We sell outdoor lamps to installers and want a wall washer: a bar on the ground that throws coloured or white light up a wall. They ask for one that works straight from the mains, without a separate box to hide.

1. Light leaves in one row at least 330 mm long. Any colour, and white from warm to cool (about 3000 to 6000 K), are set from a phone. The colours must mix before they reach the wall.
2. The LEDs take up to 20 W in total.
3. It runs on 220 to 240 V through one three-core rubber cable, 7 mm thick. Exposed metal that a fault could make live is earthed. The cable withstands a pull of 60 N.
4. Upright on its feet it fits within 480 mm long, 70 mm deep and 130 mm high, without the cable.
5. It fixes to flat ground with four 5 mm screws, in two pairs. The pairs lie 200 to 280 mm apart, as found on site.
6. It tilts at least 60 degrees each way, stays at any angle and holds against 1 N m.
7. It lives outdoors all year in sun, rain and hosing: IP66.
8. The outside metal stays under 70 °C in still air of 35 °C.
9. Mass is under 900 g without the cable.
10. We need 30,000 a year at a middle price. Cost counts, but a leaking lamp costs us more than a slightly dearer one.

The maker is a metal and plastics works with its own circuit-board line. That line makes glass-epoxy boards only, not metal-cored ones. Lamps are put together by hand.

## Design

**Where the mains supply goes**

The brief wants 330 mm of light and a mains supply in one bar. A slim 30 W supply giving 24 V measures 176 x 28 x 18 mm. Placed at the end of even the shortest row, 330 mm, it would make the bar 506 mm long before any end caps, against a limit of 480. So I stack them: LEDs above a metal shelf, supply in a chamber below. The housing becomes 410 mm long, 44 wide and 56 high.

The shelf must also carry the heat. Of 20 W at the LEDs I expect about 13 W as heat, plus 3 W from the supply. A plastic profile fails here: 6.5 W going 10 mm sideways through a shelf 410 x 1.4 mm drops about 570 K at 0.2 W/m K. In aluminium it drops about 0.6 K. The sides and underside offer about 0.06 m², so at 10 W/m² K the housing runs 16 / (0.06 x 10) = 27 K above the air.

I choose one extrusion in 6063-T6, black anodised. A single section gives the glass ledges, shelf, supply chamber, screw ports and an outside rail, and then needs only sawing, drilling and tapping. A die casting of this length would need a large tool and a separate lid to seal.

**Mixing five colours in 11 mm**

Red, green and blue alone give poor white, so each cell has one RGB package and two small whites, warm and cool. Twelve cells at 32 mm pitch fill the row. A lens over each group would tend to image the separate sources as coloured patches. I use white bowls instead, opening from 13 x 10.5 mm to 30 x 25 mm, under flat glass.

Each colour is two strings of six. Six white LEDs need roughly 17 V, which 24 V can feed; twelve in series could not run. White strings carry 222 mA, so four take 4 x 0.222 x 17 = 15 W. Colour strings carry 103 mA in dies rated for 150 mA. Everything on together would draw about 25 W, so the firmware caps the total at 20 W. With the regulators' loss the supply then gives 22 W, three quarters of its rating.

Each of the ten strings has its own switching regulator on the board. Six of the gaps between cells hold no screw, and there the reflectors leave about 12 x 27 mm for parts up to 2 mm high. Two regulators to a gap make twelve places for the ten.

The board is 1 mm glass-epoxy with heavy copper and thermal vias, since a metal core is not available. A 0.5 mm conducting pad bonds it to the shelf. Over 408 x 27 mm at 1.5 W/m K, 13 W costs only 0.4 K on average, though more right under the LEDs. Five M3 screws hold the board, each on a steel washer as thick as the pad, so that they cannot sink it into the soft silicone.

The reflectors are injection-moulded polycarbonate, two of six cells, which halves the flow length of a single moulding. The same part serves both halves, turned round. Its side walls rise to the glass, so the bonded glass holds the cells down. The antenna lies on the left reflector's end deck, under the glass and clear of the aluminium.

**Keeping water out of a long window**

A polycarbonate window would grow 406 x 42e-6 x 50 = 0.85 mm more than the aluminium over 50 K; glass differs by 0.28 mm. I take 3 mm toughened glass. A screwed frame would need a long gasket and many screws, so I bed the glass in silicone: 1 mm below, 1 mm at each side and 4.4 mm between its ends and the caps.

The cut ends of the profile need their own seal. Die-cast A380 caps squeeze a moulded silicone gasket from 3 to 2.4 mm, a fifth, and cast stops set that squeeze whatever the screwdriver does. Across the glass rebate no metal backs the gasket, so it is notched and the wet glazing silicone runs through and bonds to the cap. The price is that a cap must be cut free for repair.

Warming sealed air by 30 K, regulators included, would raise its pressure by about 100 x 30 / 298 = 10 kPa, and a cold shower would then suck at the seals. A membrane vent in the underside prevents both.

**Cable and earth**

An M16 gland seals the cable. I don't trust it with the pull, so a cord clamp sits 70 mm away on a 1 mm aluminium tray, which also carries the supply. The tray slides in under two lips, and the gland's thread passes through a keyhole in it and locks it. Between gland and clamp the cable arches on an inner radius of 21.5 mm, three diameters. The earth core has its own M4 screw in the thick spine under the shelf.

**Fixing points that move**

Rows of tapped holes would pierce the sealed chamber and give only steps. Instead two extruded brackets hook into the outside rail, and two set screws each lock them. The right bracket stops at the vent, 168 mm from the bar's middle; the left one stops at 146 mm, when its pivot bolt meets the gland. Their centres therefore reach 314 mm apart.

Each bracket ends in a 12 mm knuckle between the cheeks of a pressed steel foot. Teeth would hold harder but only in steps, so I use friction. The bar weighs about 0.84 kg with its centre 44 mm from the pivot: 0.36 N m when horizontal. For 1 N m on top of that, over four faces at 4.4 mm mean radius and friction of 0.15, each bolt needs 1360 / (4 x 0.15 x 4.4) = 515 N, little for an M5. The pivot is 40 mm above ground, which leaves 33 mm under the gland for the cable to turn.

**Putting it together**

1. Brackets go onto the rail and are locked.
2. The gland is started in its nut, which two floor ribs keep from turning. The cable is threaded through and out of the right end, then clamped and wired to the supply on the tray.
3. The tray slides in, feeding the slack back out. The gland is screwed home through it and closed on the cable.
4. Earth screw, vent and wire bush follow, then pad, spacers, board, reflectors and antenna from above.
5. End gaskets go on, silicone is laid, and the glass is pressed onto the reflectors' walls. The caps are screwed on while it is wet.
6. The feet are bolted on. Each lamp is tested for earth, insulation and leaks.

**Check against the brief**

1. Light row: met, 368 mm visible. The glass border hides the outer 7 mm of each end cell, because it covers the gasket's tongue. Mixing, white range and radio range are to be tested.
2. 20 W: met only through the firmware's cap. The two whites alone take 15 W.
3. Mains: one cable, supply inside. The housing is earthed. The caps are powder coated and not earthed; live and neutral are cut too short to reach them. Earth resistance and the 60 N pull are to be tested.
4. Size: met, 430 x 62 x 114 mm.
5. Fixing: met, slots 6 mm wide, and spacing up to 314 mm.
6. Tilt: met, about 100 degrees each way before the housing meets the cheeks. The 1 N m is to be tested.
7. IP66: to be tested. It rests on the silicone's bond to the caps, so every lamp gets a leak test. All year outdoors: not met yet. The feet are mild steel under powder coat alone, which tilting and the ground screws wear through; before release they need zinc beneath it, or stainless steel.
8. Temperature: estimated at 62 °C without the loss in the LED strings' current regulators. Linear ones would burn about 20 x 7 / 17 = 8 W and bring it to 75 °C, a miss. So I use switching regulators, which at 90% efficiency lose about 2 W and leave 65 °C, to be tested; they cost more and take room on the board.
9. Mass: missed. The pieces add up to about 1,040 g, of which the housing is about 440 g. The tray, the 30 W supply and the thick screw ports all add to it, and I keep them for the cable's hold, the supply's margin and the seal. The 140 g too many equal a third of the housing, and I see no cheap way to shed them: can the buyer live with 1,040 g?
10. Volume: the tooled processes suit 30,000 a year. Price: not costed. Threading the cable is the slowest hand job and needs a trial.

The model that follows shows the board bare, without its LEDs and regulators. The buyer's answer on mass and the feet's rust protection hold up its release.

design.py (build123d, millimetres) builds the pieces and their assembly, and ends with product, the parts list, where each made piece names the folder of its shop programs. Its other words: bodies: what moves as one, the first standing still; joins: how the copies of a body hold; joints: a tree, each at 0 in the pose drawn; holds_by: the pair that keeps a setting, or hand, or load; stops: copies that meet at the end of a range; cables: drawn only; order: each copy with the way it comes from, and how far; show: about six seconds of the product at work; stands: false if it is held, hung or bolted down; mounted: what a wall, door or bench holds; in_place: wound, tied or threaded where it sits; yearly: how many are made in a year; spec: the ratings, loads, sizes and flows of such a product.

FILE: design.py
"""LED wall washer, 230 V, 20 W: a glazed aluminium bar with twelve cells, on two tilting feet.

Sections of the bar are given as (y, z) from the middle of an end cap; x runs along the bar.
"""
from math import asin, atan2, cos, degrees, hypot, radians, sin, sqrt, tan

from build123d import *


# Housing
LENGTH, WIDTH, HEIGHT = 410, 44, 56
BOW = 200  # radius of the sides
SIDE = 1.7  # wall at the ribs
GROOVES, GROOVE_PITCH, GROOVE_W, GROOVE_DEPTH = 9, 4, 2, 0.5
REBATE_W = 37
LEDGE, THROAT = 1.4, 28  # under the glass; board and reflectors drop in between the ledges
SHELF_Z, SHELF, FLOOR = 5, 1.4, 1.3
SPINE_W, SPINE_T = 7, 3.5  # the shelf is thicker where it is tapped
GUIDE_W, GUIDE_H, GUIDE_PLAY = 1.2, 1.5, 0.25  # two ribs on the shelf line the board up with its screws
RIB_Y, RIB_T = 10.5, 1.4  # two floor ribs carry the tray and keep the gland's nut from turning
TRAY_GROOVE, TRAY_LIP = 1.4, 1.4  # the tray slides in under two lips
PORTS = [(17.9, 17), (16.3, -24.7)]
SCREW_D, PORT_D, PORT_SLIT, PORT_BOSS = 2.9, 2.4, 1.3, 5  # ST2.9 screws form their threads in the ports
RAIL_W, RAIL_Z, RAIL_GROOVE, RAIL_NECK = 39.8, -21.5, 2, 35.8
CHAMBER_W = 33  # between the rail's grooves
GLAND_X, GLAND_D, GLAND_HOLE = -188, 16, 16.2  # M16 x 1.5 cable gland
VENT_X, VENT_D, VENT_HOLE = 193, 6, 6.2  # M6 x 0.75 breather
EARTH_X, EARTH_D = VENT_X, 4  # tapped into the spine, and driven through the vent's hole
LEAD_AT, LEAD_HOLE = (198, -8), 8  # the 24 V plug passes the shelf here

# Glass
GLASS_W, WINDOW_L, WINDOW_W = 35, 368, 27
GLASS_L, GLASS_T, SEAL_T, GLASS_SUNK = 406, 3, 1, 0.4
END_LAP = 6  # the silicone's bed under each end of the glass

# Board and reflectors
CELLS, CELL_PITCH = 12, 32
RGB_X, WHITE_X, WHITE_Y = -2.3, 2.9, 1.8  # the LEDs in their cell
BOARD_L, BOARD_W, BOARD_T, PAD_T = 408, 27, 1, 0.5
BOARD_SCREWS = [(k * CELL_PITCH, 0) for k in (-5, -2, 0, 2, 5)]
BOARD_SCREW_D, SCREW_HOLE = 3, 3.4
SPACER_D, SPACER_PLAY = 6, 0.5  # at each screw a washer as thick as the pad keeps the board from sinking into it
MODULE_X, PLUG_AT = -196, (LEAD_AT[0] - 1, 6)  # radio module and 24 V socket
NOTCH_L, NOTCH_W = 13, 13  # for the wire bush
REFLECTOR_W, REFLECTOR_H, REFLECTOR_T, CELL_FLOOR = 27.4, 11, 1.5, 1
OPENING = (11, 8)
CELL = [(CELL_FLOOR, 13, 10.5, 1), (5, 21.5, 17.5, 2.5), (REFLECTOR_H, 30, 25, 4.5)]  # height, length, width, corner
CELL_BACK = [(0, 15.5, 13, 2), (4.5, 24.5, 20.5, 3.5), (REFLECTOR_H - REFLECTOR_T, 30.6, 26, 5)]
PEGS = [(k * CELL_PITCH + 6.5, 5.2) for k in (-1.5, 1.5)]  # locate a reflector on the board
PEG_D, PEG_TIP, PEG_HOLE = 1.8, 1.3, 2.2
DECK_L, REST_T, REST_PLAY = 10, 1.2, 0.3  # the outer end carries the antenna, and a rib that catches the gasket's tongue if it sags
WALL_T, WALL_END, WALL_DRAFT = 1.2, WINDOW_L / 2 - 1, 0.5  # the glass lies on two side walls, and so holds every cell down
REFLECTOR_GAP, DRAFT_PC = 0.6, 3

# End cap and gasket
CAP_L, CAP_GROW, CAP_CORNER, CAP_EDGE = 14, 2, 2.5, 1
SKIRT, SKIRT_PLAY, SKIRT_FLARE, CAP_PLATE = 4, 0.25, 0.45, 2
CAP_GROOVE_L, CAP_GROOVE_R = 10.5, (0.7, 1)
RECESS = [(14.5, 26.5), (12.5, 12.5), (20, 11), (20, -17), (13, -20.5), (10, -26.5)]
RECESS_CORNER, COUNTERBORE, SCREW_SEAT, CAP_HOLE = 2.5, 6.4, 9.5, (3.2, 4.1)
DRAFT_OUT, DRAFT_IN = 1.5, 5
GASKET_T, GASKET_GAP, GASKET_HOLE = 3, 2.4, 3  # free and squeezed
OPENING_W, OPENING_Z = 32.4, (-25.6, 20.6)
LIP, LIP_PLAY, LIP_Z = 2, 0.2, (-17, 2.5)
TONGUE_T = 2  # carries the glass's bed across the throat
STOPS = [(15.3, 17, 3.4, 7), (12.2, -23.4, 6, 3.6)]  # y, z, width, height: each screw draws one of these onto its port
STOP_ROOT = 0.5

# Tray for the driver and the cord clamp
TRAY_X, TRAY_W, TRAY_T, TRAY_CORNER = (-202, 82), 32.4, 1, 3
TRAY_HOLE, COLLAR_H = 16.5, 1.1  # the gland's thread passes through the tray and keeps it in place
TRAY_SLOT = 11  # lets the threaded cable into that hole, but not the gland out of it

# Bracket and foot
SPAN, BAR_X, TILT = 264, -5, 23
BRACKET_L, BRACKET_W, BRACKET_T, BRACKET_WALL, HOOK, BRACKET_PLAY = 40, 44.2, 2.2, 1.8, 1.5, 0.4
PIVOT_Z, KNUCKLE_D, WEB, PIVOT_HOLE = -44, 12, 3, 5.5  # an M5 bolt clamps the cheeks on the knuckle
LOCK_Y, LOCK_PAD, LOCK_D = 16, (6, 4.6), 3  # set screws, close to the hooks that they pull on
FOOT_L, FOOT_T, FOOT_BEND, PIVOT_H = 62, 1.5, 2, 40
FLANGE_H, FLANGE_R, CHEEK_R, CHEEK_SLOPE, CHEEK_ROOT_R = 7, 3, 7, 13, 3
SLOT_Y, SLOT_L, SLOT_W = 22, 9.5, 6  # for 5 mm ground screws

# Bought parts
DRIVER, DRIVER_X, TERMINAL_L, TERMINAL_H, LUG_L, LUG_T = (176, 28, 18), -10, 12, 10, 8, 2
CLAMP, CLAMP_X, CLAMP_PITCH, CLAMP_BITE = (8, 21, 8), -118, 14, 1.4
WASHER_T, SPRING_T, EARTH_WASHER_T, RING_T, SEAL_WASHER_T = 1, 1.2, 0.9, 0.75, 1
BOLT_L = 55
GLAND_RING, GLAND_H, GLAND_THREAD, GLAND_FLATS, GLAND_DOME, GLAND_NUT_T, CABLE_D = 1, 23, 8, 19, 18.2, 2.8, 7
CABLE_BEND = 25  # radius of the cable's axis from the gland toward the clamp: 3 diameters on its inside
VENT_H, VENT_THREAD, VENT_FLATS, VENT_NUT_T = 4, 7, 10, 3.2
ANTENNA, SOCKET = (8, 20, 0.2), (MODULE_X + 5, -5.5, 3.2)  # the socket is on the radio module

TOP, BOTTOM = HEIGHT / 2, -HEIGHT / 2
LEDGE_Z = TOP - GLASS_SUNK - GLASS_T - SEAL_T
BOARD_Z = SHELF_Z + PAD_T
BOARD_TOP = BOARD_Z + BOARD_T
TRAY_Z = PORTS[1][1] + PORT_BOSS / 2  # top of the floor ribs and the lower screw ports
DRIVER_Z = TRAY_Z + TRAY_T
CAP_X = LENGTH / 2 - SKIRT
REFLECTOR_X = CELLS * CELL_PITCH / 4
CELL_XS = [(k - (CELLS - 1) / 2) * CELL_PITCH for k in range(CELLS)]
GROOVE_ZS = [(k - (GROOVES - 1) / 2) * GROOVE_PITCH for k in range(GROOVES)]
CAP_SCREWS = [(side * y, z) for y, z in PORTS for side in (1, -1)]
PEG_PLACES = [(side * (REFLECTOR_X + x), side * y) for x, y in PEGS for side in (1, -1)]
DRIVER_SCREWS = [(DRIVER_X + side * (DRIVER[0] - LUG_L) / 2, 0) for side in (-1, 1)]
CLAMP_SCREWS = [(CLAMP_X, side * CLAMP_PITCH / 2) for side in (-1, 1)]
SADDLE_Z = BOTTOM - BRACKET_PLAY
FOOT_W = BRACKET_L + 2 * FOOT_T
UP = (Align.CENTER, Align.CENTER, Align.MIN)
DOWN = (Align.CENTER, Align.CENTER, Align.MAX)


def side_y(z, grow=0):
    """Half the bar's width at height z."""
    return WIDTH / 2 - BOW + sqrt((BOW + grow) ** 2 - z**2)


def mirrored(half):
    return [*half, *((-y, *rest) for y, *rest in reversed(half))]


def barrel(grow, corner):
    """The bar's bow-sided outline, grown all round."""
    z = TOP + grow
    y = side_y(z, grow)
    with BuildSketch(mode=Mode.PRIVATE) as outline:
        with BuildLine():
            for s in (1, -1):
                ThreePointArc((s * y, -s * z), (s * side_y(0, grow), 0), (s * y, s * z))
                Line((s * y, s * z), (-s * y, s * z))
        make_face()
        fillet(outline.vertices(), corner)
    return outline.sketch


def housing_section():
    with BuildSketch(mode=Mode.PRIVATE) as rooms:  # above and below the shelf
        add(barrel(-SIDE, 1))
        with Locations((0, LEDGE_Z - LEDGE)):
            Rectangle(WIDTH, HEIGHT, align=UP[1:], mode=Mode.SUBTRACT)
        with Locations((0, SHELF_Z)):
            Rectangle(WIDTH, SHELF, align=DOWN[1:], mode=Mode.SUBTRACT)
            Rectangle(SPINE_W, SPINE_T, align=DOWN[1:], mode=Mode.SUBTRACT)
        (upper_y, upper_z), (lower_y, lower_z) = PORTS
        with Locations((WIDTH / 2, upper_z), (-WIDTH / 2, upper_z)):
            RectangleRounded(WIDTH - THROAT, PORT_BOSS, 1.5, mode=Mode.SUBTRACT)
        step, boss_y, wall, lip_z = RAIL_Z + RAIL_GROOVE + FLOOR, lower_y - PORT_BOSS / 2, CHAMBER_W / 2, TRAY_Z + TRAY_GROOVE
        with Locations((0, step)):
            Rectangle(WIDTH, HEIGHT, align=DOWN[1:], mode=Mode.SUBTRACT)
        Polygon(*mirrored([(boss_y, BOTTOM + FLOOR), (boss_y, TRAY_Z), (wall, TRAY_Z), (wall, lip_z), (wall - TRAY_LIP, lip_z),
                           (wall - TRAY_LIP, lip_z + FLOOR), (wall, step)]), align=None)
        with Locations((RIB_Y, TRAY_Z), (-RIB_Y, TRAY_Z)):
            Rectangle(RIB_T, HEIGHT, align=DOWN[1:], mode=Mode.SUBTRACT)
        fillet([v for v in rooms.vertices() if abs(v.Y - upper_z) > PORT_BOSS], 0.5)
    with BuildSketch(mode=Mode.PRIVATE) as section:
        add(barrel(0, 0.5))
        add(rooms.sketch, mode=Mode.SUBTRACT)
        with Locations((0, LEDGE_Z)):  # rebate for the glass, and the throat below it
            Rectangle(REBATE_W, HEIGHT, align=UP[1:], mode=Mode.SUBTRACT)
            Rectangle(THROAT, 2 * LEDGE + 1, mode=Mode.SUBTRACT)
        for s in (1, -1):
            with Locations([(s * (side_y(z) - GROOVE_DEPTH + 1), z) for z in GROOVE_ZS]):
                RectangleRounded(2, GROOVE_W, 0.4, mode=Mode.SUBTRACT)
            rail = [(WIDTH / 2, BOTTOM), (WIDTH / 2, RAIL_Z + RAIL_GROOVE), (RAIL_NECK / 2, RAIL_Z + RAIL_GROOVE),
                    (RAIL_NECK / 2, RAIL_Z), (RAIL_W / 2, RAIL_Z), (RAIL_W / 2, BOTTOM)]
            Polygon(*[(s * y, z) for y, z in rail][::s], align=None, mode=Mode.SUBTRACT)
            with Locations((s * (BOARD_W / 2 + GUIDE_PLAY + GUIDE_W / 2), SHELF_Z + GUIDE_H - GUIDE_W)):
                SlotOverall(2 * GUIDE_W, GUIDE_W, rotation=90)
            with Locations([(s * y, z) for y, z in PORTS]):
                Circle(PORT_D / 2, mode=Mode.SUBTRACT)
            with Locations((s * upper_y, upper_z)):
                Rectangle(PORT_SLIT, PORT_BOSS, align=DOWN[1:], mode=Mode.SUBTRACT)
            with Locations((s * boss_y, lower_z)):
                Rectangle(PORT_BOSS - PORT_D / 2, PORT_SLIT, mode=Mode.SUBTRACT)
    return section.sketch


SHELF_TAPS = [*((at, BOARD_SCREW_D) for at in BOARD_SCREWS), ((EARTH_X, 0), EARTH_D)]
FLOOR_HOLES = [(GLAND_X, GLAND_HOLE), (VENT_X, VENT_HOLE)]


def make_housing():
    with BuildPart() as housing:
        with BuildSketch(Plane.YZ):
            add(housing_section())
        extrude(amount=LENGTH / 2, both=True)
        for at, d in [*SHELF_TAPS, (LEAD_AT, LEAD_HOLE)]:
            with Locations((*at, SHELF_Z)):
                Cylinder(d / 2, SPINE_T, align=DOWN, mode=Mode.SUBTRACT)
        for x, d in FLOOR_HOLES:
            with Locations((x, 0, BOTTOM)):
                Cylinder(d / 2, FLOOR, align=UP, mode=Mode.SUBTRACT)
    return housing.part


def stop_outlines(grow=0):
    with BuildSketch(mode=Mode.PRIVATE) as stops:
        for y, z, width, height in STOPS:
            with Locations((y, z), (-y, z)):
                RectangleRounded(width + 2 * grow, height + 2 * grow, 0.9 + grow)
    return stops.sketch


def cap_socket():
    """The room inside the cap's skirt, with the stops that meet the ends of the screw ports, and the screws' holes."""
    floor = SKIRT + GASKET_GAP
    with BuildPart(mode=Mode.PRIVATE) as socket:
        with BuildSketch(Plane.XY.offset(floor)):
            add(barrel(SKIRT_PLAY, 0.8))
        with BuildSketch():
            add(barrel(SKIRT_PLAY + SKIRT_FLARE, 0.8 + SKIRT_FLARE))
        loft()
        fillet(socket.faces().sort_by(Axis.Z)[-1].edges(), 0.5)
        with BuildSketch(Plane.XY.offset(floor)):
            add(stop_outlines())
        extrude(amount=-GASKET_GAP, taper=2 * DRAFT_IN, mode=Mode.SUBTRACT)
        fillet([e for wire in socket.faces().sort_by(Axis.Z)[-1].inner_wires() for e in wire.edges()], STOP_ROOT)
        with Locations([(*at, SKIRT) for at in CAP_SCREWS]):
            Cone(CAP_HOLE[1] / 2, CAP_HOLE[0] / 2, SCREW_SEAT - SKIRT, align=UP)
    return socket.part


def cap_outside():
    floor = SKIRT + GASKET_GAP
    with BuildPart(mode=Mode.PRIVATE) as cap:
        with BuildSketch():
            add(barrel(CAP_GROW, CAP_CORNER))
        extrude(amount=CAP_L, taper=DRAFT_OUT)
        fillet(cap.faces().sort_by(Axis.Z)[-1].edges(), CAP_EDGE)
        with BuildSketch(Plane.XY.offset(CAP_L)) as recess:
            Polygon(*mirrored(RECESS)[::-1], align=None)
            fillet(recess.vertices(), RECESS_CORNER)
        extrude(amount=floor + CAP_PLATE - CAP_L, taper=DRAFT_IN, mode=Mode.SUBTRACT)
        fillet(cap.faces().filter_by(Plane.XY).sort_by(Axis.Z)[1].edges(), CAP_EDGE)
        with Locations([(s * side_y(z, CAP_GROW), z, CAP_L) for z in GROOVE_ZS for s in (1, -1)]):
            Cone(*CAP_GROOVE_R, CAP_GROOVE_L, align=DOWN, mode=Mode.SUBTRACT)
        flare = tan(radians(DRAFT_IN))
        with Locations([(*at, SCREW_SEAT) for at in CAP_SCREWS]):
            Cone(COUNTERBORE / 2, COUNTERBORE / 2 + flare * (CAP_L - SCREW_SEAT), CAP_L - SCREW_SEAT, align=UP, mode=Mode.SUBTRACT)
    return cap.part


def make_end_cap():
    """Its axis is z, from the skirt's edge outward."""
    with BuildPart() as cap:
        add(cap_outside())
        add(cap_socket(), mode=Mode.SUBTRACT)
    return cap.part


def make_end_gasket():
    # The face on z = 0 lies on the cap, and two lips locate it in the lower chamber
    with BuildPart() as gasket:
        with BuildSketch():
            add(barrel(0, 0.8))
            with Locations(CAP_SCREWS):
                Circle(GASKET_HOLE / 2, mode=Mode.SUBTRACT)
            add(stop_outlines(STOP_ROOT), mode=Mode.SUBTRACT)
            with Locations((0, LEDGE_Z)):  # no metal backs it across the rebate, so the glass's silicone runs through to the cap
                Rectangle(REBATE_W, HEIGHT, align=UP[1:], mode=Mode.SUBTRACT)
            with Locations((0, OPENING_Z[0])):
                RectangleRounded(OPENING_W, OPENING_Z[1] - OPENING_Z[0], 1, align=UP[1:], mode=Mode.SUBTRACT)
        extrude(amount=-GASKET_T)
        with BuildSketch(Plane.XY.offset(-GASKET_T)):
            add(barrel(-SIDE - LIP_PLAY, 1))
            add(barrel(-SIDE - LIP_PLAY - LIP, 1), mode=Mode.SUBTRACT)
            with Locations((0, LIP_Z[0])):
                Rectangle(WIDTH, LIP_Z[1] - LIP_Z[0], align=UP[1:], mode=Mode.INTERSECT)
        extrude(amount=-LIP)
        # The tongue's tip meets the glass and dams the wet silicone
        dam, tip = [(length - LENGTH) / 2 - GASKET_GAP for length in (GLASS_L - 2 * END_LAP, WINDOW_L)]
        with BuildSketch(Plane.YZ):
            with Locations((LEDGE_Z, 0)):
                Polygon((0, -GASKET_T), (-TONGUE_T, -GASKET_T), (-TONGUE_T, tip), (SEAL_T, tip), (SEAL_T, dam - SEAL_T), (0, dam), align=None)
        extrude(amount=THROAT / 2, both=True)
    return gasket.part


def make_glass():
    with BuildPart() as glass:
        Box(GLASS_L, GLASS_W, GLASS_T, align=UP)
        chamfer(glass.edges().filter_by(Axis.X), 0.3)
    return glass.part


def make_glass_seal():
    """Silicone, laid wet on the ledges and the gaskets' tongues: it beds the glass, and bonds it to the rebate and to both caps."""
    with BuildPart() as seal:
        Box(LENGTH + 2 * GASKET_GAP, REBATE_W, SEAL_T + GLASS_T, align=UP)
        Box(GLASS_L - 2 * END_LAP, THROAT, SEAL_T, align=UP, mode=Mode.SUBTRACT)
        with Locations((0, 0, SEAL_T)):
            add(make_glass(), mode=Mode.SUBTRACT)
    return seal.part


# Corners (x, y, radius) of the tray, from the root of its slot round to the other side
TRAY_HALF = [(GLAND_X, TRAY_SLOT / 2, 0), (TRAY_X[0], TRAY_SLOT / 2, TRAY_CORNER), *((x, TRAY_W / 2, TRAY_CORNER) for x in TRAY_X)]
TRAY_OUTLINE = [*((x, -y, r) for x, y, r in TRAY_HALF), *reversed(TRAY_HALF)]


def make_tray():
    with BuildPart() as tray:
        with BuildSketch():
            add(rounded(TRAY_OUTLINE))
        extrude(amount=TRAY_T)
        with Locations(DRIVER_SCREWS + CLAMP_SCREWS):  # drawn collars, tapped M3
            Cylinder((BOARD_SCREW_D + TRAY_T) / 2, COLLAR_H, align=DOWN)
            Hole(BOARD_SCREW_D / 2)
        with Locations((GLAND_X, 0)):
            Hole(TRAY_HOLE / 2)
    return tray.part


# Corners (x, y, radius) of the board and its pad
BOARD_OUTLINE = [(-BOARD_L / 2, BOARD_W / 2, 1), (-BOARD_L / 2, -BOARD_W / 2, 1), (BOARD_L / 2 - NOTCH_L, -BOARD_W / 2, 1),
                 (BOARD_L / 2 - NOTCH_L, NOTCH_W - BOARD_W / 2, 1), (BOARD_L / 2, NOTCH_W - BOARD_W / 2, 1), (BOARD_L / 2, BOARD_W / 2, 1)]
PAD_HOLES = [(at, SPACER_D + 2 * SPACER_PLAY) for at in BOARD_SCREWS]
BOARD_HOLES = [*((at, SCREW_HOLE) for at in BOARD_SCREWS), *((at, PEG_HOLE) for at in PEG_PLACES)]


def rounded(corners):
    with BuildSketch(mode=Mode.PRIVATE) as outline:
        Polygon(*(c[:2] for c in corners), align=None)
        for x, y, r in corners:
            if r:
                fillet(outline.vertices().sort_by_distance((x, y, 0))[0], r)
    return outline.sketch


def strip(holes, thickness):
    with BuildPart() as part:
        with BuildSketch():
            add(rounded(BOARD_OUTLINE))
            for at, d in holes:
                with Locations(at):
                    Circle(d / 2, mode=Mode.SUBTRACT)
        extrude(amount=thickness)
    return part.part


def make_led_board():
    return strip(BOARD_HOLES, BOARD_T)


def make_thermal_pad():
    return strip(PAD_HOLES, PAD_T)


def bowl(rows):
    with BuildPart(mode=Mode.PRIVATE) as part:
        for z, length, width, corner in rows:
            with BuildSketch(Plane.XY.offset(z)):
                RectangleRounded(length, width, corner)
        loft()
    return part.part


def reflector_cells():
    """The six bowls and their openings for the LEDs."""
    with BuildPart(mode=Mode.PRIVATE) as cells:
        with GridLocations(CELL_PITCH, 0, CELLS // 2, 1):
            add(bowl(CELL))
        with BuildSketch(Plane.XY.offset(CELL_FLOOR)), GridLocations(CELL_PITCH, 0, CELLS // 2, 1):
            Rectangle(*OPENING)
        extrude(amount=-CELL_FLOOR, taper=DRAFT_PC)
    return cells.part


RIM_X = (REFLECTOR_GAP / 2 - REFLECTOR_X, REFLECTOR_X + DECK_L)


def make_reflector():
    with BuildPart() as reflector:
        with BuildSketch(Plane.XY.offset(REFLECTOR_H)), Locations((sum(RIM_X) / 2, 0)):
            Rectangle(RIM_X[1] - RIM_X[0], REFLECTOR_W)
        extrude(amount=-REFLECTOR_T, taper=DRAFT_PC)
        with GridLocations(CELL_PITCH, 0, CELLS // 2, 1):
            add(bowl(CELL_BACK))
        add(reflector_cells(), mode=Mode.SUBTRACT)
        with BuildSketch(Plane.XY.offset(REFLECTOR_H)), Locations((REFLECTOR_X, 0)):
            Rectangle(REST_T, ANTENNA[1])
        extrude(amount=LEDGE_Z - TONGUE_T - REST_PLAY - BOARD_TOP - REFLECTOR_H, taper=DRAFT_PC / 3)
        with BuildSketch(Plane.XY.offset(REFLECTOR_H)), Locations((RIM_X[0], 0)), GridLocations(0, REFLECTOR_W - WALL_T, 1, 2):
            Rectangle(WALL_END - REFLECTOR_GAP / 2, WALL_T, align=(Align.MIN, Align.CENTER))
        extrude(amount=LEDGE_Z + SEAL_T - BOARD_TOP - REFLECTOR_H, taper=WALL_DRAFT)
        with Locations(PEGS):
            Cone(PEG_TIP / 2, PEG_D / 2, BOARD_T, align=DOWN)
    return reflector.part


def bracket_section():
    """A saddle that hooks into the housing's rail, with the pivot's knuckle below."""
    outer, under, pad_w, pad_h = BRACKET_W / 2, SADDLE_Z - BRACKET_T, *LOCK_PAD
    half = [(WEB / 2, PIVOT_Z), (WEB / 2, under), (LOCK_Y - pad_w / 2, under), (LOCK_Y - pad_w / 2, SADDLE_Z - pad_h),
            (LOCK_Y + pad_w / 2, SADDLE_Z - pad_h), (LOCK_Y + pad_w / 2, under), (outer, under), (outer, RAIL_Z + HOOK),
            (RAIL_NECK / 2 + BRACKET_PLAY, RAIL_Z + HOOK), (RAIL_NECK / 2 + BRACKET_PLAY, RAIL_Z),
            (outer - BRACKET_WALL, RAIL_Z), (outer - BRACKET_WALL, SADDLE_Z)]
    with BuildSketch(mode=Mode.PRIVATE) as section:
        Polygon(*mirrored(half), align=None)
        with Locations((0, PIVOT_Z)):
            Circle(KNUCKLE_D / 2)
        fillet([v for v in section.vertices() if abs(v.X) < outer / 10], 2)
        fillet([v for v in section.vertices() if abs(v.X) > outer / 3], 0.4)
        with Locations((0, PIVOT_Z)):
            Circle(PIVOT_HOLE / 2, mode=Mode.SUBTRACT)
    return section.sketch

def make_bracket():
    with BuildPart() as bracket:
        with BuildSketch(Plane.YZ):
            add(bracket_section())
        extrude(amount=BRACKET_L / 2, both=True)
        with Locations((0, LOCK_Y, SADDLE_Z), (0, -LOCK_Y, SADDLE_Z)):
            Cylinder(LOCK_D / 2, LOCK_PAD[1], align=DOWN, mode=Mode.SUBTRACT)
    return bracket.part


def cheek_y(z):
    """Half the width of a foot's cheek at height z."""
    return CHEEK_R / cos(radians(CHEEK_SLOPE)) + (PIVOT_H - z) * tan(radians(CHEEK_SLOPE))

# Corners (y, z, radius) of half a cheek, from the flange's end to the top
CHEEK = [(FOOT_L / 2, FLANGE_H, FLANGE_R), (cheek_y(FLANGE_H), FLANGE_H, CHEEK_ROOT_R), (cheek_y(PIVOT_H + CHEEK_R), PIVOT_H + CHEEK_R, CHEEK_R - 1)]


def make_foot():
    with BuildPart() as foot:
        with BuildSketch(Plane.XZ):
            RectangleRounded(FOOT_W, 2 * PIVOT_H, FOOT_BEND + FOOT_T, align=UP[1:])
            with Locations((0, FOOT_T)):
                RectangleRounded(BRACKET_L, 2 * PIVOT_H, FOOT_BEND, align=UP[1:], mode=Mode.SUBTRACT)
        extrude(amount=FOOT_L / 2, both=True)
        with BuildSketch(Plane.YZ):
            add(rounded(mirrored([(FOOT_L / 2, 0, 0), *CHEEK])))
            with Locations((0, PIVOT_H)):
                Circle(PIVOT_HOLE / 2, mode=Mode.SUBTRACT)
        extrude(amount=FOOT_W, both=True, mode=Mode.INTERSECT)
        with BuildSketch():
            with Locations((0, SLOT_Y), (0, -SLOT_Y)):
                SlotOverall(SLOT_L, SLOT_W, rotation=90)
        extrude(amount=FOOT_T, mode=Mode.SUBTRACT)
    return foot.part


def make_driver():
    length, width, height = DRIVER
    with BuildPart() as driver:
        Box(length - 2 * (LUG_L + TERMINAL_L), width, height, align=UP)
        fillet(driver.faces().sort_by(Axis.Z)[-1].edges(), 1.5)
        Box(length - 2 * LUG_L, width / 2, TERMINAL_H, align=UP)
        Box(length, width / 2, LUG_T, align=UP)
        with GridLocations(length - LUG_L, 0, 2, 1):
            Hole(SCREW_HOLE / 2)
    return driver.part


def make_cord_clamp():
    """One half of it; z = 0 is where the halves meet."""
    with BuildPart() as clamp:
        Box(*CLAMP, align=DOWN)
        with BuildSketch(Plane.YZ):
            SlotOverall(CABLE_D + CLAMP_BITE, CABLE_D - CLAMP_BITE)
        extrude(amount=CLAMP[0], both=True, mode=Mode.SUBTRACT)
        with GridLocations(0, CLAMP_PITCH, 1, 2):
            Hole(SCREW_HOLE / 2)
    return clamp.part


def make_antenna():
    with BuildPart() as antenna:
        Box(*ANTENNA, align=UP)
    return antenna.part


def make_wire_bush():
    with BuildPart() as bush:
        Cylinder(LEAD_HOLE / 2 + 1, 1.2, align=UP)
        Cylinder(LEAD_HOLE / 2, SHELF, align=DOWN)
        with Locations((0, 0, -SHELF)):
            Cone(LEAD_HOLE / 2 - 0.4, LEAD_HOLE / 2 + 0.4, 1.5, align=DOWN)
        Hole(2.5)
    return bush.part


def pan_screw(d, length, head_d, head_h, point):
    with BuildPart() as screw:
        Cylinder(head_d / 2, head_h, align=UP)
        fillet(screw.edges().sort_by(Axis.Z)[-1], head_h / 2)
        with Locations((0, 0, head_h)):
            for turn in (0, 90):
                Box(head_d / 2, d / 4, head_h / 2, rotation=(0, 0, turn), align=DOWN, mode=Mode.SUBTRACT)
        with BuildSketch(Plane.XZ):
            Polygon((0, 0), (0, -length), (d / 2 - point / 2, -length), (d / 2, point - length), (d / 2, 0), align=None)
        revolve(axis=Axis.Z)
    return screw.part


def make_cap_screw():
    return pan_screw(SCREW_D, 16, 5.5, 2.4, 2.3)


def make_board_screw():
    # Its tip ends flush with the spine, clear of the mains cable
    return pan_screw(BOARD_SCREW_D, 5, 5.6, 2.4, 0.4)


def make_driver_screw():
    return pan_screw(BOARD_SCREW_D, 6, 5.6, 2.4, 0.4)


def make_clamp_screw():
    return pan_screw(BOARD_SCREW_D, 20, 5.6, 2.4, 0.4)


def make_earth_screw():
    return pan_screw(EARTH_D, 5, 8, 3.1, 0.6)


def make_set_screw():
    with BuildPart() as screw:
        Cylinder(LOCK_D / 2, 5, align=DOWN)
        chamfer(screw.edges().sort_by(Axis.Z)[0], 0.35)
        with BuildSketch():
            RegularPolygon(0.75, 6, major_radius=False)
        extrude(amount=-2, mode=Mode.SUBTRACT)
    return screw.part


def hexagon(flats, height, bore=0):
    with BuildPart(mode=Mode.PRIVATE) as part:
        Cylinder(0.58 * flats, height, align=UP)
        chamfer(part.edges().filter_by(GeomType.CIRCLE), 0.06 * flats)
        with BuildSketch():
            RegularPolygon(flats / 2, 6, major_radius=False)
            if bore:
                Circle(bore / 2, mode=Mode.SUBTRACT)
        extrude(amount=height, mode=Mode.INTERSECT)
    return part.part


def make_pivot_bolt():
    with BuildPart() as bolt:
        add(hexagon(8, 3.5))
        Cylinder(2.5, BOLT_L, align=DOWN)
    return bolt.part


def make_pivot_nut():
    with BuildPart() as nut:
        add(hexagon(8, 4.7))
        Cylinder(3.75, 6.2, align=UP)
        chamfer(nut.edges().filter_by(GeomType.CIRCLE).sort_by(Axis.Z)[-1], 0.6)
        Hole(2.5)
    return nut.part


def washer(bore, outside, thickness, split=0):
    with BuildPart() as ring:
        Cylinder(outside / 2, thickness, align=UP)
        Hole(bore / 2)
        if split:
            with Locations((outside / 2, 0, 0)):
                Box(outside / 2, split, outside, rotation=(30, 0, 0), mode=Mode.SUBTRACT)
    return ring.part


def make_washer():
    return washer(5.3, 10, WASHER_T)


def make_spring_washer():
    return washer(5.1, 9.2, SPRING_T, split=0.3)


def make_sealing_washer():
    return washer(3, 6, SEAL_WASHER_T)


def make_board_spacer():
    return washer(3.2, SPACER_D, PAD_T)


def make_earth_washer():
    return washer(4.3, 8, EARTH_WASHER_T)


def make_ring_terminal():
    with BuildPart() as terminal:
        with BuildSketch():
            Circle(4)
            Rectangle(8, 2.8, align=(Align.MIN, Align.CENTER))
            Circle(2.15, mode=Mode.SUBTRACT)
        extrude(amount=RING_T)
        with BuildSketch(Plane.YZ.offset(7)):
            with Locations((0, 1.65)):
                Circle(2.15)
                Circle(0.9, mode=Mode.SUBTRACT)
        extrude(amount=10)
    return terminal.part


def make_gland():
    with BuildPart() as gland:
        Cylinder(GLAND_D / 2, GLAND_THREAD, align=DOWN)
        Cylinder(GLAND_FLATS / 2, GLAND_RING, align=UP)
        Cylinder(GLAND_D / 2, GLAND_H / 2, align=UP)
        with Locations((0, 0, GLAND_RING)):
            add(hexagon(GLAND_FLATS, 4.5))
        with Locations((0, 0, 6.5)):
            add(hexagon(GLAND_FLATS, 8))
            Cylinder(GLAND_DOME / 2, GLAND_H - 6.5, align=UP)
        fillet(gland.edges().sort_by(Axis.Z)[-1], 4)
        Hole(CABLE_D / 2)
        Cylinder(5.4, GLAND_THREAD, align=DOWN, mode=Mode.SUBTRACT)
    return gland.part


def make_gland_nut():
    return hexagon(GLAND_FLATS, GLAND_NUT_T, GLAND_D)


def make_vent():
    with BuildPart() as vent:
        add(hexagon(VENT_FLATS, VENT_H))
        Cylinder(VENT_D / 2, VENT_THREAD, align=DOWN)
        Cylinder(VENT_D / 4, VENT_THREAD, align=DOWN, mode=Mode.SUBTRACT)
    return vent.part


def make_vent_nut():
    return hexagon(VENT_FLATS, VENT_NUT_T, VENT_D)


# The bar's place, and the places along it
BAR = Location((BAR_X, 0, PIVOT_H), (TILT, 0, 0)) * Pos(0, 0, -PIVOT_Z)
ENDS = [BAR * Rot(0, 0, turn) * Plane.YZ.offset(CAP_X).location for turn in (180, 0)]
FEET = [-SPAN / 2, SPAN / 2]
SADDLES = [BAR * Pos(x - BAR_X, 0, 0) for x in FEET]
EARTH = BAR * Pos(EARTH_X, 0, SHELF_Z - SPINE_T) * Rot(0, 180, 0)
CLAMP_Z = DRIVER_Z + CLAMP[2]
ANTENNA_AT = (-2 * REFLECTOR_X - (DECK_L + REST_T / 2) / 2, 0, BOARD_TOP + REFLECTOR_H)


def pivot(x, side, out):
    """On a foot's pivot, out from its outer (side 1) or inner (side -1) cheek."""
    sign = side if x > 0 else -side
    return Location((x + sign * (FOOT_W / 2 + out), 0, PIVOT_H), (0, 90 * sign, 0))


if __name__ == "__main__":
    assembly = Compound(children=[
        *[Pos(x, 0, 0) * make_foot() for x in FEET],  # Foot
        *[pivot(x, -1, WASHER_T) * make_pivot_bolt() for x in FEET],  # Pivot bolt
        *[pivot(x, side, 0) * make_washer() for side in (-1, 1) for x in FEET],  # Washer
        *[pivot(x, 1, WASHER_T) * make_spring_washer() for x in FEET],  # Spring washer
        *[pivot(x, 1, WASHER_T + SPRING_T) * make_pivot_nut() for x in FEET],  # Pivot nut
        *[place * make_bracket() for place in SADDLES],  # Bracket
        *[place * Location((0, y, SADDLE_Z - LOCK_PAD[1]), (180, 0, 0)) * make_set_screw() for place in SADDLES for y in (LOCK_Y, -LOCK_Y)],  # Set screw
        BAR * make_housing(),  # Housing-1
        *[end * make_end_cap() for end in ENDS],  # End cap
        *[end * Pos(0, 0, SKIRT + GASKET_GAP) * make_end_gasket() for end in ENDS],  # End gasket
        *[end * Pos(*at, SCREW_SEAT) * make_sealing_washer() for end in ENDS for at in CAP_SCREWS],  # Sealing washer
        *[end * Pos(*at, SCREW_SEAT + SEAL_WASHER_T) * make_cap_screw() for end in ENDS for at in CAP_SCREWS],  # Cap screw
        BAR * Pos(0, 0, LEDGE_Z) * make_glass_seal(),  # Glass seal-1
        BAR * Pos(0, 0, LEDGE_Z + SEAL_T) * make_glass(),  # Glass-1
        BAR * Pos(*ANTENNA_AT) * make_antenna(),  # Antenna-1
        BAR * Pos(0, 0, SHELF_Z) * make_thermal_pad(),  # Thermal pad-1
        *[BAR * Pos(*at, SHELF_Z) * make_board_spacer() for at in BOARD_SCREWS],  # Board spacer
        BAR * Pos(0, 0, BOARD_Z) * make_led_board(),  # LED board-1
        BAR * Pos(*LEAD_AT, SHELF_Z) * make_wire_bush(),  # Wire bush-1
        *[BAR * Rot(0, 0, turn) * Pos(REFLECTOR_X, 0, BOARD_TOP) * make_reflector() for turn in (180, 0)],  # Reflector
        *[BAR * Pos(*at, BOARD_TOP) * make_board_screw() for at in BOARD_SCREWS],  # Board screw
        BAR * Pos(0, 0, TRAY_Z) * make_tray(),  # Tray-1
        BAR * Pos(DRIVER_X, 0, DRIVER_Z) * make_driver(),  # LED driver-1
        *[BAR * Pos(*at, DRIVER_Z + LUG_T) * make_driver_screw() for at in DRIVER_SCREWS],  # Driver screw
        *[BAR * Location((CLAMP_X, 0, CLAMP_Z), (turn, 0, 0)) * make_cord_clamp() for turn in (0, 180)],  # Cord clamp
        *[BAR * Pos(*at, CLAMP_Z + CLAMP[2]) * make_clamp_screw() for at in CLAMP_SCREWS],  # Clamp screw
        BAR * Location((GLAND_X, 0, BOTTOM), (180, 0, 90)) * make_gland(),  # Cable gland-1
        BAR * Pos(GLAND_X, 0, BOTTOM + FLOOR) * make_gland_nut(),  # Gland nut-1
        BAR * Location((VENT_X, 0, BOTTOM), (180, 0, 90)) * make_vent(),  # Vent-1
        BAR * Pos(VENT_X, 0, BOTTOM + FLOOR) * make_vent_nut(),  # Vent nut-1
        EARTH * make_earth_washer(),  # Earth washer-1
        EARTH * Pos(0, 0, EARTH_WASHER_T) * make_ring_terminal(),  # Earth terminal-1
        EARTH * Pos(0, 0, EARTH_WASHER_T + RING_T) * make_earth_screw(),  # Earth screw-1
    ])


def copies(name, count):
    return [f"{name}-{k + 1}" for k in range(count)]


def way(x, y, z):
    """A direction of the bar, in the product's frame."""
    return [x, y * cos(radians(TILT)) - z * sin(radians(TILT)), y * sin(radians(TILT)) + z * cos(radians(TILT))]


def point(x, y, z):
    return list((BAR * Pos(x, y, z)).position)


def lead(d, finish, *stations):
    """A wire inside the bar, through (place, direction) pairs."""
    return {"d": d, "finish": finish, "through": [["bar", point(*at), way(*along)] for at, along in stations]}


# The bar tilts until the housing's lower edge meets the cheeks
EDGE = (RAIL_W / 2, BOTTOM - PIVOT_Z)
SWING = 180 - degrees(atan2(*EDGE)) - CHEEK_SLOPE - degrees(asin(CHEEK_R / hypot(*EDGE)))
# It slides until the vent meets the right bracket, or the gland the left pivot
BOLT_TIP = FEET[0] + FOOT_W / 2 + WASHER_T - BOLT_L
SLIDE = [FEET[1] + BRACKET_L / 2 - BAR_X - VENT_X + VENT_FLATS / 2, BOLT_TIP - BAR_X - GLAND_X - GLAND_FLATS / 2]
ABOVE, BELOW, LEFT, RIGHT = way(0, 0, 1), way(0, 0, -1), [-1, 0, 0], [1, 0, 0]
TERMINAL_X, TERMINAL_Z = DRIVER[0] / 2 - LUG_L, DRIVER_Z + TERMINAL_H - 3
SHEATH_END = (CLAMP_X + CLAMP[0], 0, CLAMP_Z)
# The mains cable arches under the spine and down through the gland: (place, direction) pairs
ARCH = [(point(GLAND_X + CABLE_BEND * (1 - sin(a)), 0, BOTTOM + CABLE_BEND * cos(a)), way(-cos(a), 0, -sin(a))) for a in map(radians, range(0, 91, 15))]
BESIDE_DRIVER = DRIVER[1] / 2 + 3

product = {
    "name": "LED wall washer",
    "yearly": 30000,
    "pieces": {
        "Housing": {"folder": "housing", "material": "aluminium 6063-T6", "finish": "#2a2a2c anodised"},
        # The black paint of caps and feet is a powder coat
        "End cap": {"folder": "end_cap", "material": "aluminium A380", "finish": "black paint"},
        "End gasket": {"folder": "end_gasket", "material": "silicone", "finish": "black rubber"},
        # Silicone with a ceramic filler, 1.5 W/m K, with heat-conducting adhesive on both faces
        "Thermal pad": {"folder": "thermal_pad", "material": "silicone", "finish": "grey rubber"},
        # Carries ten switching regulators, up to 2 mm high, in the gaps between cells that hold no screw
        "LED board": {"folder": "led_board", "material": "FR4", "finish": "white"},
        "Reflector": {"folder": "reflector", "material": "PC", "finish": "white plastic"},
        "Bracket": {"folder": "bracket", "material": "aluminium 6063-T6", "finish": "#2a2a2c anodised"},
        "Foot": {"folder": "foot", "material": "mild steel S235", "finish": "black paint"},
        "Tray": {"folder": "tray", "material": "aluminium 5052-H32", "finish": "aluminium"},
        "Glass": {"bought": f"toughened glass {GLASS_L} x {GLASS_W} x {GLASS_T}, black border printed round a window of {WINDOW_L} x {WINDOW_W}",
                  "material": "glass", "finish": "clear", "grams": 106},
        "Glass seal": {"bought": "neutral-cure silicone glazing sealant, black, 8 ml", "material": "silicone", "finish": "black rubber", "grams": 8},
        # The slim kind that is sold for profiles: the usual 35 x 26 case does not pass the chamber
        "LED driver": {"bought": "constant voltage LED driver 230 V AC to 24 V SELV, 30 W, case to 90 C, fused, with overheat protection, screw terminals, 176 x 28 x 18",
                       "material": "white plastic", "finish": "white plastic", "grams": 90},
        "Cord clamp": {"bought": "cord clamp half, nylon, for cable of 6 to 8 mm, screws 14 apart", "material": "pa6", "finish": "natural white nylon", "grams": 1},
        "Antenna": {"bought": "self-adhesive flexible antenna 2.4 GHz, 20 x 8, with 1.13 mm lead and U.FL plug",
                    "material": "PET", "finish": "black plastic", "grams": 0.1},
        "Wire bush": {"bought": "split grommet for an 8 mm hole, 8 x 5, silicone", "material": "silicone", "finish": "white rubber", "grams": 0.2},
        "Cable gland": {"bought": "cable gland M16 x 1.5 with 8 mm of thread, sealing ring and strain relief, cable 4.5 to 10 mm, nylon, IP68",
                        "material": "pa6", "finish": "black plastic", "grams": 6.5,
                        "threads": [{"male": True, "d": GLAND_D, "pitch": 1.5, "from": [0, 0, 0], "to": [0, 0, -GLAND_THREAD]}]},
        "Gland nut": {"bought": "gland locknut M16 x 1.5, nickel-plated brass", "material": "brass", "finish": "nickel", "grams": 2,
                      "threads": [{"male": False, "d": GLAND_D, "pitch": 1.5, "from": [0, 0, 0], "to": [0, 0, GLAND_NUT_T]}]},
        "Vent": {"bought": "screw-in membrane vent M6 x 0.75 with O-ring, nylon, IP68, 300 ml/min at 7 kPa", "material": "pa6", "finish": "black plastic", "grams": 0.5,
                 "threads": [{"male": True, "d": VENT_D, "pitch": 0.75, "from": [0, 0, 0], "to": [0, 0, -VENT_THREAD]}]},
        "Vent nut": {"bought": "ISO4035 M6x0.75", "finish": "stainless steel"},
        "Earth terminal": {"bought": "crimp ring terminal M4, 0.5-1.5 mm2", "material": "copper, tinned", "finish": "tin", "grams": 0.6},
        "Earth washer": {"bought": "toothed lock washer M4, DIN 6798 J", "material": "stainless steel", "finish": "stainless steel", "grams": 0.2},
        "Earth screw": {"bought": "ISO7045 M4x5", "finish": "stainless steel"},
        "Cap screw": {"bought": "TAPPING 2.9x16", "material": "stainless steel", "finish": "blackened stainless steel"},
        "Sealing washer": {"bought": "bonded sealing washer 3 x 6 x 1, stainless with a rubber lip", "material": "stainless steel",
                           "finish": "blackened stainless steel", "grams": 0.1},
        "Board spacer": {"bought": "small washer M3, ISO 7092, 3.2 x 6 x 0.5", "material": "stainless steel", "finish": "stainless steel", "grams": 0.1},
        "Clamp screw": {"bought": "ISO7045 M3x20", "finish": "stainless steel"},
        # Driver screws, board screws and set screws come with a locking patch on the thread
        "Driver screw": {"bought": "ISO7045 M3x6", "finish": "stainless steel"},
        "Board screw": {"bought": "ISO7045 M3x5", "finish": "stainless steel"},
        "Set screw": {"bought": "ISO4026 M3x5", "finish": "stainless steel"},
        "Pivot bolt": {"bought": "ISO4017 M5x55", "finish": "stainless steel"},
        "Pivot nut": {"bought": "ISO7040 M5", "finish": "stainless steel"},
        "Washer": {"bought": "ISO7089 M5", "finish": "stainless steel"},
        "Spring washer": {"bought": "spring lock washer M5, DIN 127 B, 5.1 x 9.2 x 1.2", "material": "stainless steel", "finish": "stainless steel", "grams": 0.4},
    },
    "bodies": {
        "feet": copies("Foot", 2),
        "brackets": [*copies("Bracket", 2), *copies("Set screw", 4)],
        "bar": ["Housing-1", "Glass-1", "Glass seal-1", "Thermal pad-1", "LED board-1", "Tray-1", "LED driver-1", "Cable gland-1", "Gland nut-1",
                "Vent-1", "Vent nut-1", "Earth screw-1", "Earth washer-1", "Earth terminal-1", "Antenna-1", "Wire bush-1",
                *copies("End cap", 2), *copies("End gasket", 2), *copies("Cap screw", 8), *copies("Sealing washer", 8), *copies("Reflector", 2),
                *copies("Board screw", 5), *copies("Board spacer", 5), *copies("Driver screw", 2), *copies("Cord clamp", 2), *copies("Clamp screw", 2)],
    },
    "joins": [
        *[["Glass seal-1", name, "glue"] for name in ("Housing-1", "Glass-1", *copies("End gasket", 2), *copies("End cap", 2))],
        # Stuck by their own adhesive
        ["Antenna-1", "Reflector-1", "glue"], ["LED board-1", "Thermal pad-1", "glue"], ["Thermal pad-1", "Housing-1", "glue"],
        # A drop of silicone in each peg's hole
        *[[name, "LED board-1", "glue"] for name in copies("Reflector", 2)],
    ],
    "joints": [
        {"name": "tilt", "type": "hinge", "on": "feet", "moves": "brackets", "at": [0, 0, PIVOT_H], "axis": RIGHT,
         "range": [-SWING - TILT, SWING - TILT], "holds_by": ["Foot-1", "Bracket-1"]},
        {"name": "slide", "type": "slide", "on": "brackets", "moves": "bar", "at": point(0, 0, RAIL_Z), "axis": RIGHT,
         "range": SLIDE, "holds_by": ["Set screw-1", "Housing-1"]},
    ],
    "stops": [
        {"joint": "tilt", "at": -SWING - TILT, "between": ["Housing-1", "Foot-1"]},
        {"joint": "tilt", "at": SWING - TILT, "between": ["Housing-1", "Foot-1"]},
        {"joint": "slide", "at": SLIDE[0], "between": ["Vent-1", "Bracket-2"]},
        {"joint": "slide", "at": SLIDE[1], "between": ["Cable gland-1", "Pivot bolt-1"]},
    ],
    "cables": [
        # Rubber mains cable, 3 x 0.75 mm2, sealed by the gland and held by the clamp on the tray
        # It is 1.3 m long and the installer wires it to a fused circuit; only its first part is drawn
        {"d": CABLE_D, "finish": "black rubber", "through": [
            ["bar", point(*SHEATH_END), LEFT], ["bar", point(CLAMP_X - CLAMP[0] / 2, 0, CLAMP_Z), LEFT],
            *[["bar", *station] for station in ARCH], ["bar", point(GLAND_X, 0, BOTTOM - GLAND_H), BELOW],
            ["feet", [GLAND_X + 25, FOOT_L - 10, CABLE_D / 2], RIGHT], ["feet", [FEET[1], FOOT_L - 10, CABLE_D / 2], RIGHT]]},
        # Live and neutral go to the driver, and earth, the longest core, past it to its own screw in the housing
        *[lead(2.2, colour, (SHEATH_END, RIGHT), ((DRIVER_X - TERMINAL_X, y, TERMINAL_Z), RIGHT))
          for colour, y in (("brown plastic", -3), ("blue plastic", 3))],
        lead(2.2, "green-yellow plastic", (SHEATH_END, RIGHT), *[((DRIVER_X + side * TERMINAL_X, BESIDE_DRIVER, CLAMP_Z), RIGHT) for side in (-1, 1)],
             ((EARTH_X - 17, 0, SHELF_Z - SPINE_T - EARTH_WASHER_T - 1.65), RIGHT)),
        # 24 V from the driver, up through the wire bush to a JST PH plug in the board's socket
        *[lead(1.4, colour, ((DRIVER_X + TERMINAL_X, 3 * dx, TERMINAL_Z), RIGHT), ((LEAD_AT[0] - 15, LEAD_AT[1] - dx, TERMINAL_Z), RIGHT),
               ((LEAD_AT[0] + dx, LEAD_AT[1], SHELF_Z), (0, 0, 1)), ((PLUG_AT[0] + dx, PLUG_AT[1] - 4.4, BOARD_TOP + 3), (0, 1, 0)))
          for colour, dx in (("red plastic", -1), ("black plastic", 1))],
        # The antenna's own lead, round the reflector's end
        lead(1.1, "black plastic", ((*SOCKET[:2], BOARD_TOP + SOCKET[2]), (-1, 0, 0.3)), ((-LENGTH / 2, 0, ANTENNA_AT[2] - 2), (0, 0, 1)),
             ((ANTENNA_AT[0], 0, ANTENNA_AT[2] + 0.7), RIGHT)),
    ],

    "order": [
        {"put": ["Housing-1"]},
        {"put": ["Bracket-1"], "from": LEFT, "travel": 120},
        {"put": ["Bracket-2"], "from": RIGHT, "travel": 120},
        {"put": copies("Set screw", 4), "from": BELOW, "travel": 15},
        {"put": ["Gland nut-1"], "from": LEFT, "travel": 40},
        # The gland is started in its nut, and the cable threaded in through it and out of the right end; only then is it clamped and wired
        {"group": "supply", "steps": [{"put": ["Tray-1"]}, *[{"put": names, "from": ABOVE, "travel": 25} for names in (
            ["LED driver-1"], copies("Driver screw", 2), ["Cord clamp-1"], ["Cord clamp-2"], copies("Clamp screw", 2))]]},
        # The tray feeds the slack back out as it slides in; then the gland is screwed home through it, and closed on the arched cable
        {"put": ["@supply"], "from": RIGHT, "travel": LENGTH + 10},
        {"put": ["Cable gland-1"], "from": BELOW, "travel": 15},
        *[{"put": [name], "path": [way(0, 0, -8), way(40, 0, 0)]} for name in ("Earth washer-1", "Earth terminal-1", "Earth screw-1")],
        {"put": ["Vent nut-1"], "from": RIGHT, "travel": 25},
        {"put": ["Vent-1"], "from": BELOW, "travel": 15},
        {"put": ["Wire bush-1"], "from": ABOVE, "travel": 35},
        # The pad is rolled onto the degreased shelf, and the board pressed onto it from end to end before it is screwed
        *[{"put": names, "from": ABOVE, "travel": 30} for names in (["Thermal pad-1"], copies("Board spacer", 5), ["LED board-1"])],
        {"put": copies("Board screw", 5), "from": ABOVE, "travel": 35},
        {"put": copies("Reflector", 2), "from": ABOVE, "travel": 30},
        {"put": ["Antenna-1"], "from": ABOVE, "travel": 15},
        *[{"put": [f"End gasket-{k}"], "from": out, "travel": 30} for k, out in enumerate((LEFT, RIGHT), 1)],
        # The silicone is laid 1 mm proud of the gaskets. While it is wet, the glass is pressed down onto the reflectors' walls,
        # and the caps, primed inside, are drawn into it
        {"put": ["Glass seal-1"], "in_place": "poured"},
        {"put": ["Glass-1"], "from": ABOVE, "travel": 15},
        *[{"put": names, "from": out, "travel": 25} for k, out in enumerate((LEFT, RIGHT)) for names in (
            [f"End cap-{k + 1}"], copies("Sealing washer", 8)[4 * k:4 * k + 4], copies("Cap screw", 8)[4 * k:4 * k + 4])],
        {"put": copies("Foot", 2), "from": [0, 0, -1], "travel": 30},
        *[step for k, (out, back) in enumerate(((RIGHT, LEFT), (LEFT, RIGHT)), 1) for step in (
            {"group": f"pivot {k}", "steps": [{"put": [f"Pivot bolt-{k}"]}, {"put": [f"Washer-{k}"], "from": back, "travel": 60}]},
            {"put": [f"@pivot {k}"], "from": out, "travel": 60},
            {"put": [f"Washer-{k + 2}"], "from": back, "travel": 20},
            {"put": [f"Spring washer-{k}"], "from": back, "travel": 20},
            {"put": [f"Pivot nut-{k}"], "from": back, "travel": 20})],
    ],
    "show": [{"light": True, "seconds": 1}, {"move": {"tilt": 37}, "seconds": 1.2}, {"move": {"tilt": -83}, "seconds": 2.4}, {"move": {"tilt": 0}, "seconds": 1.4}],
    "stands": False,
    "mounted": copies("Foot", 2),
    "spec": {"volts": 230, "watts": 20, "ip": 66, "grams": 1040, "size": [430, None, None], "loads": [{"joint": "tilt", "newton_metres": 1}]},
}
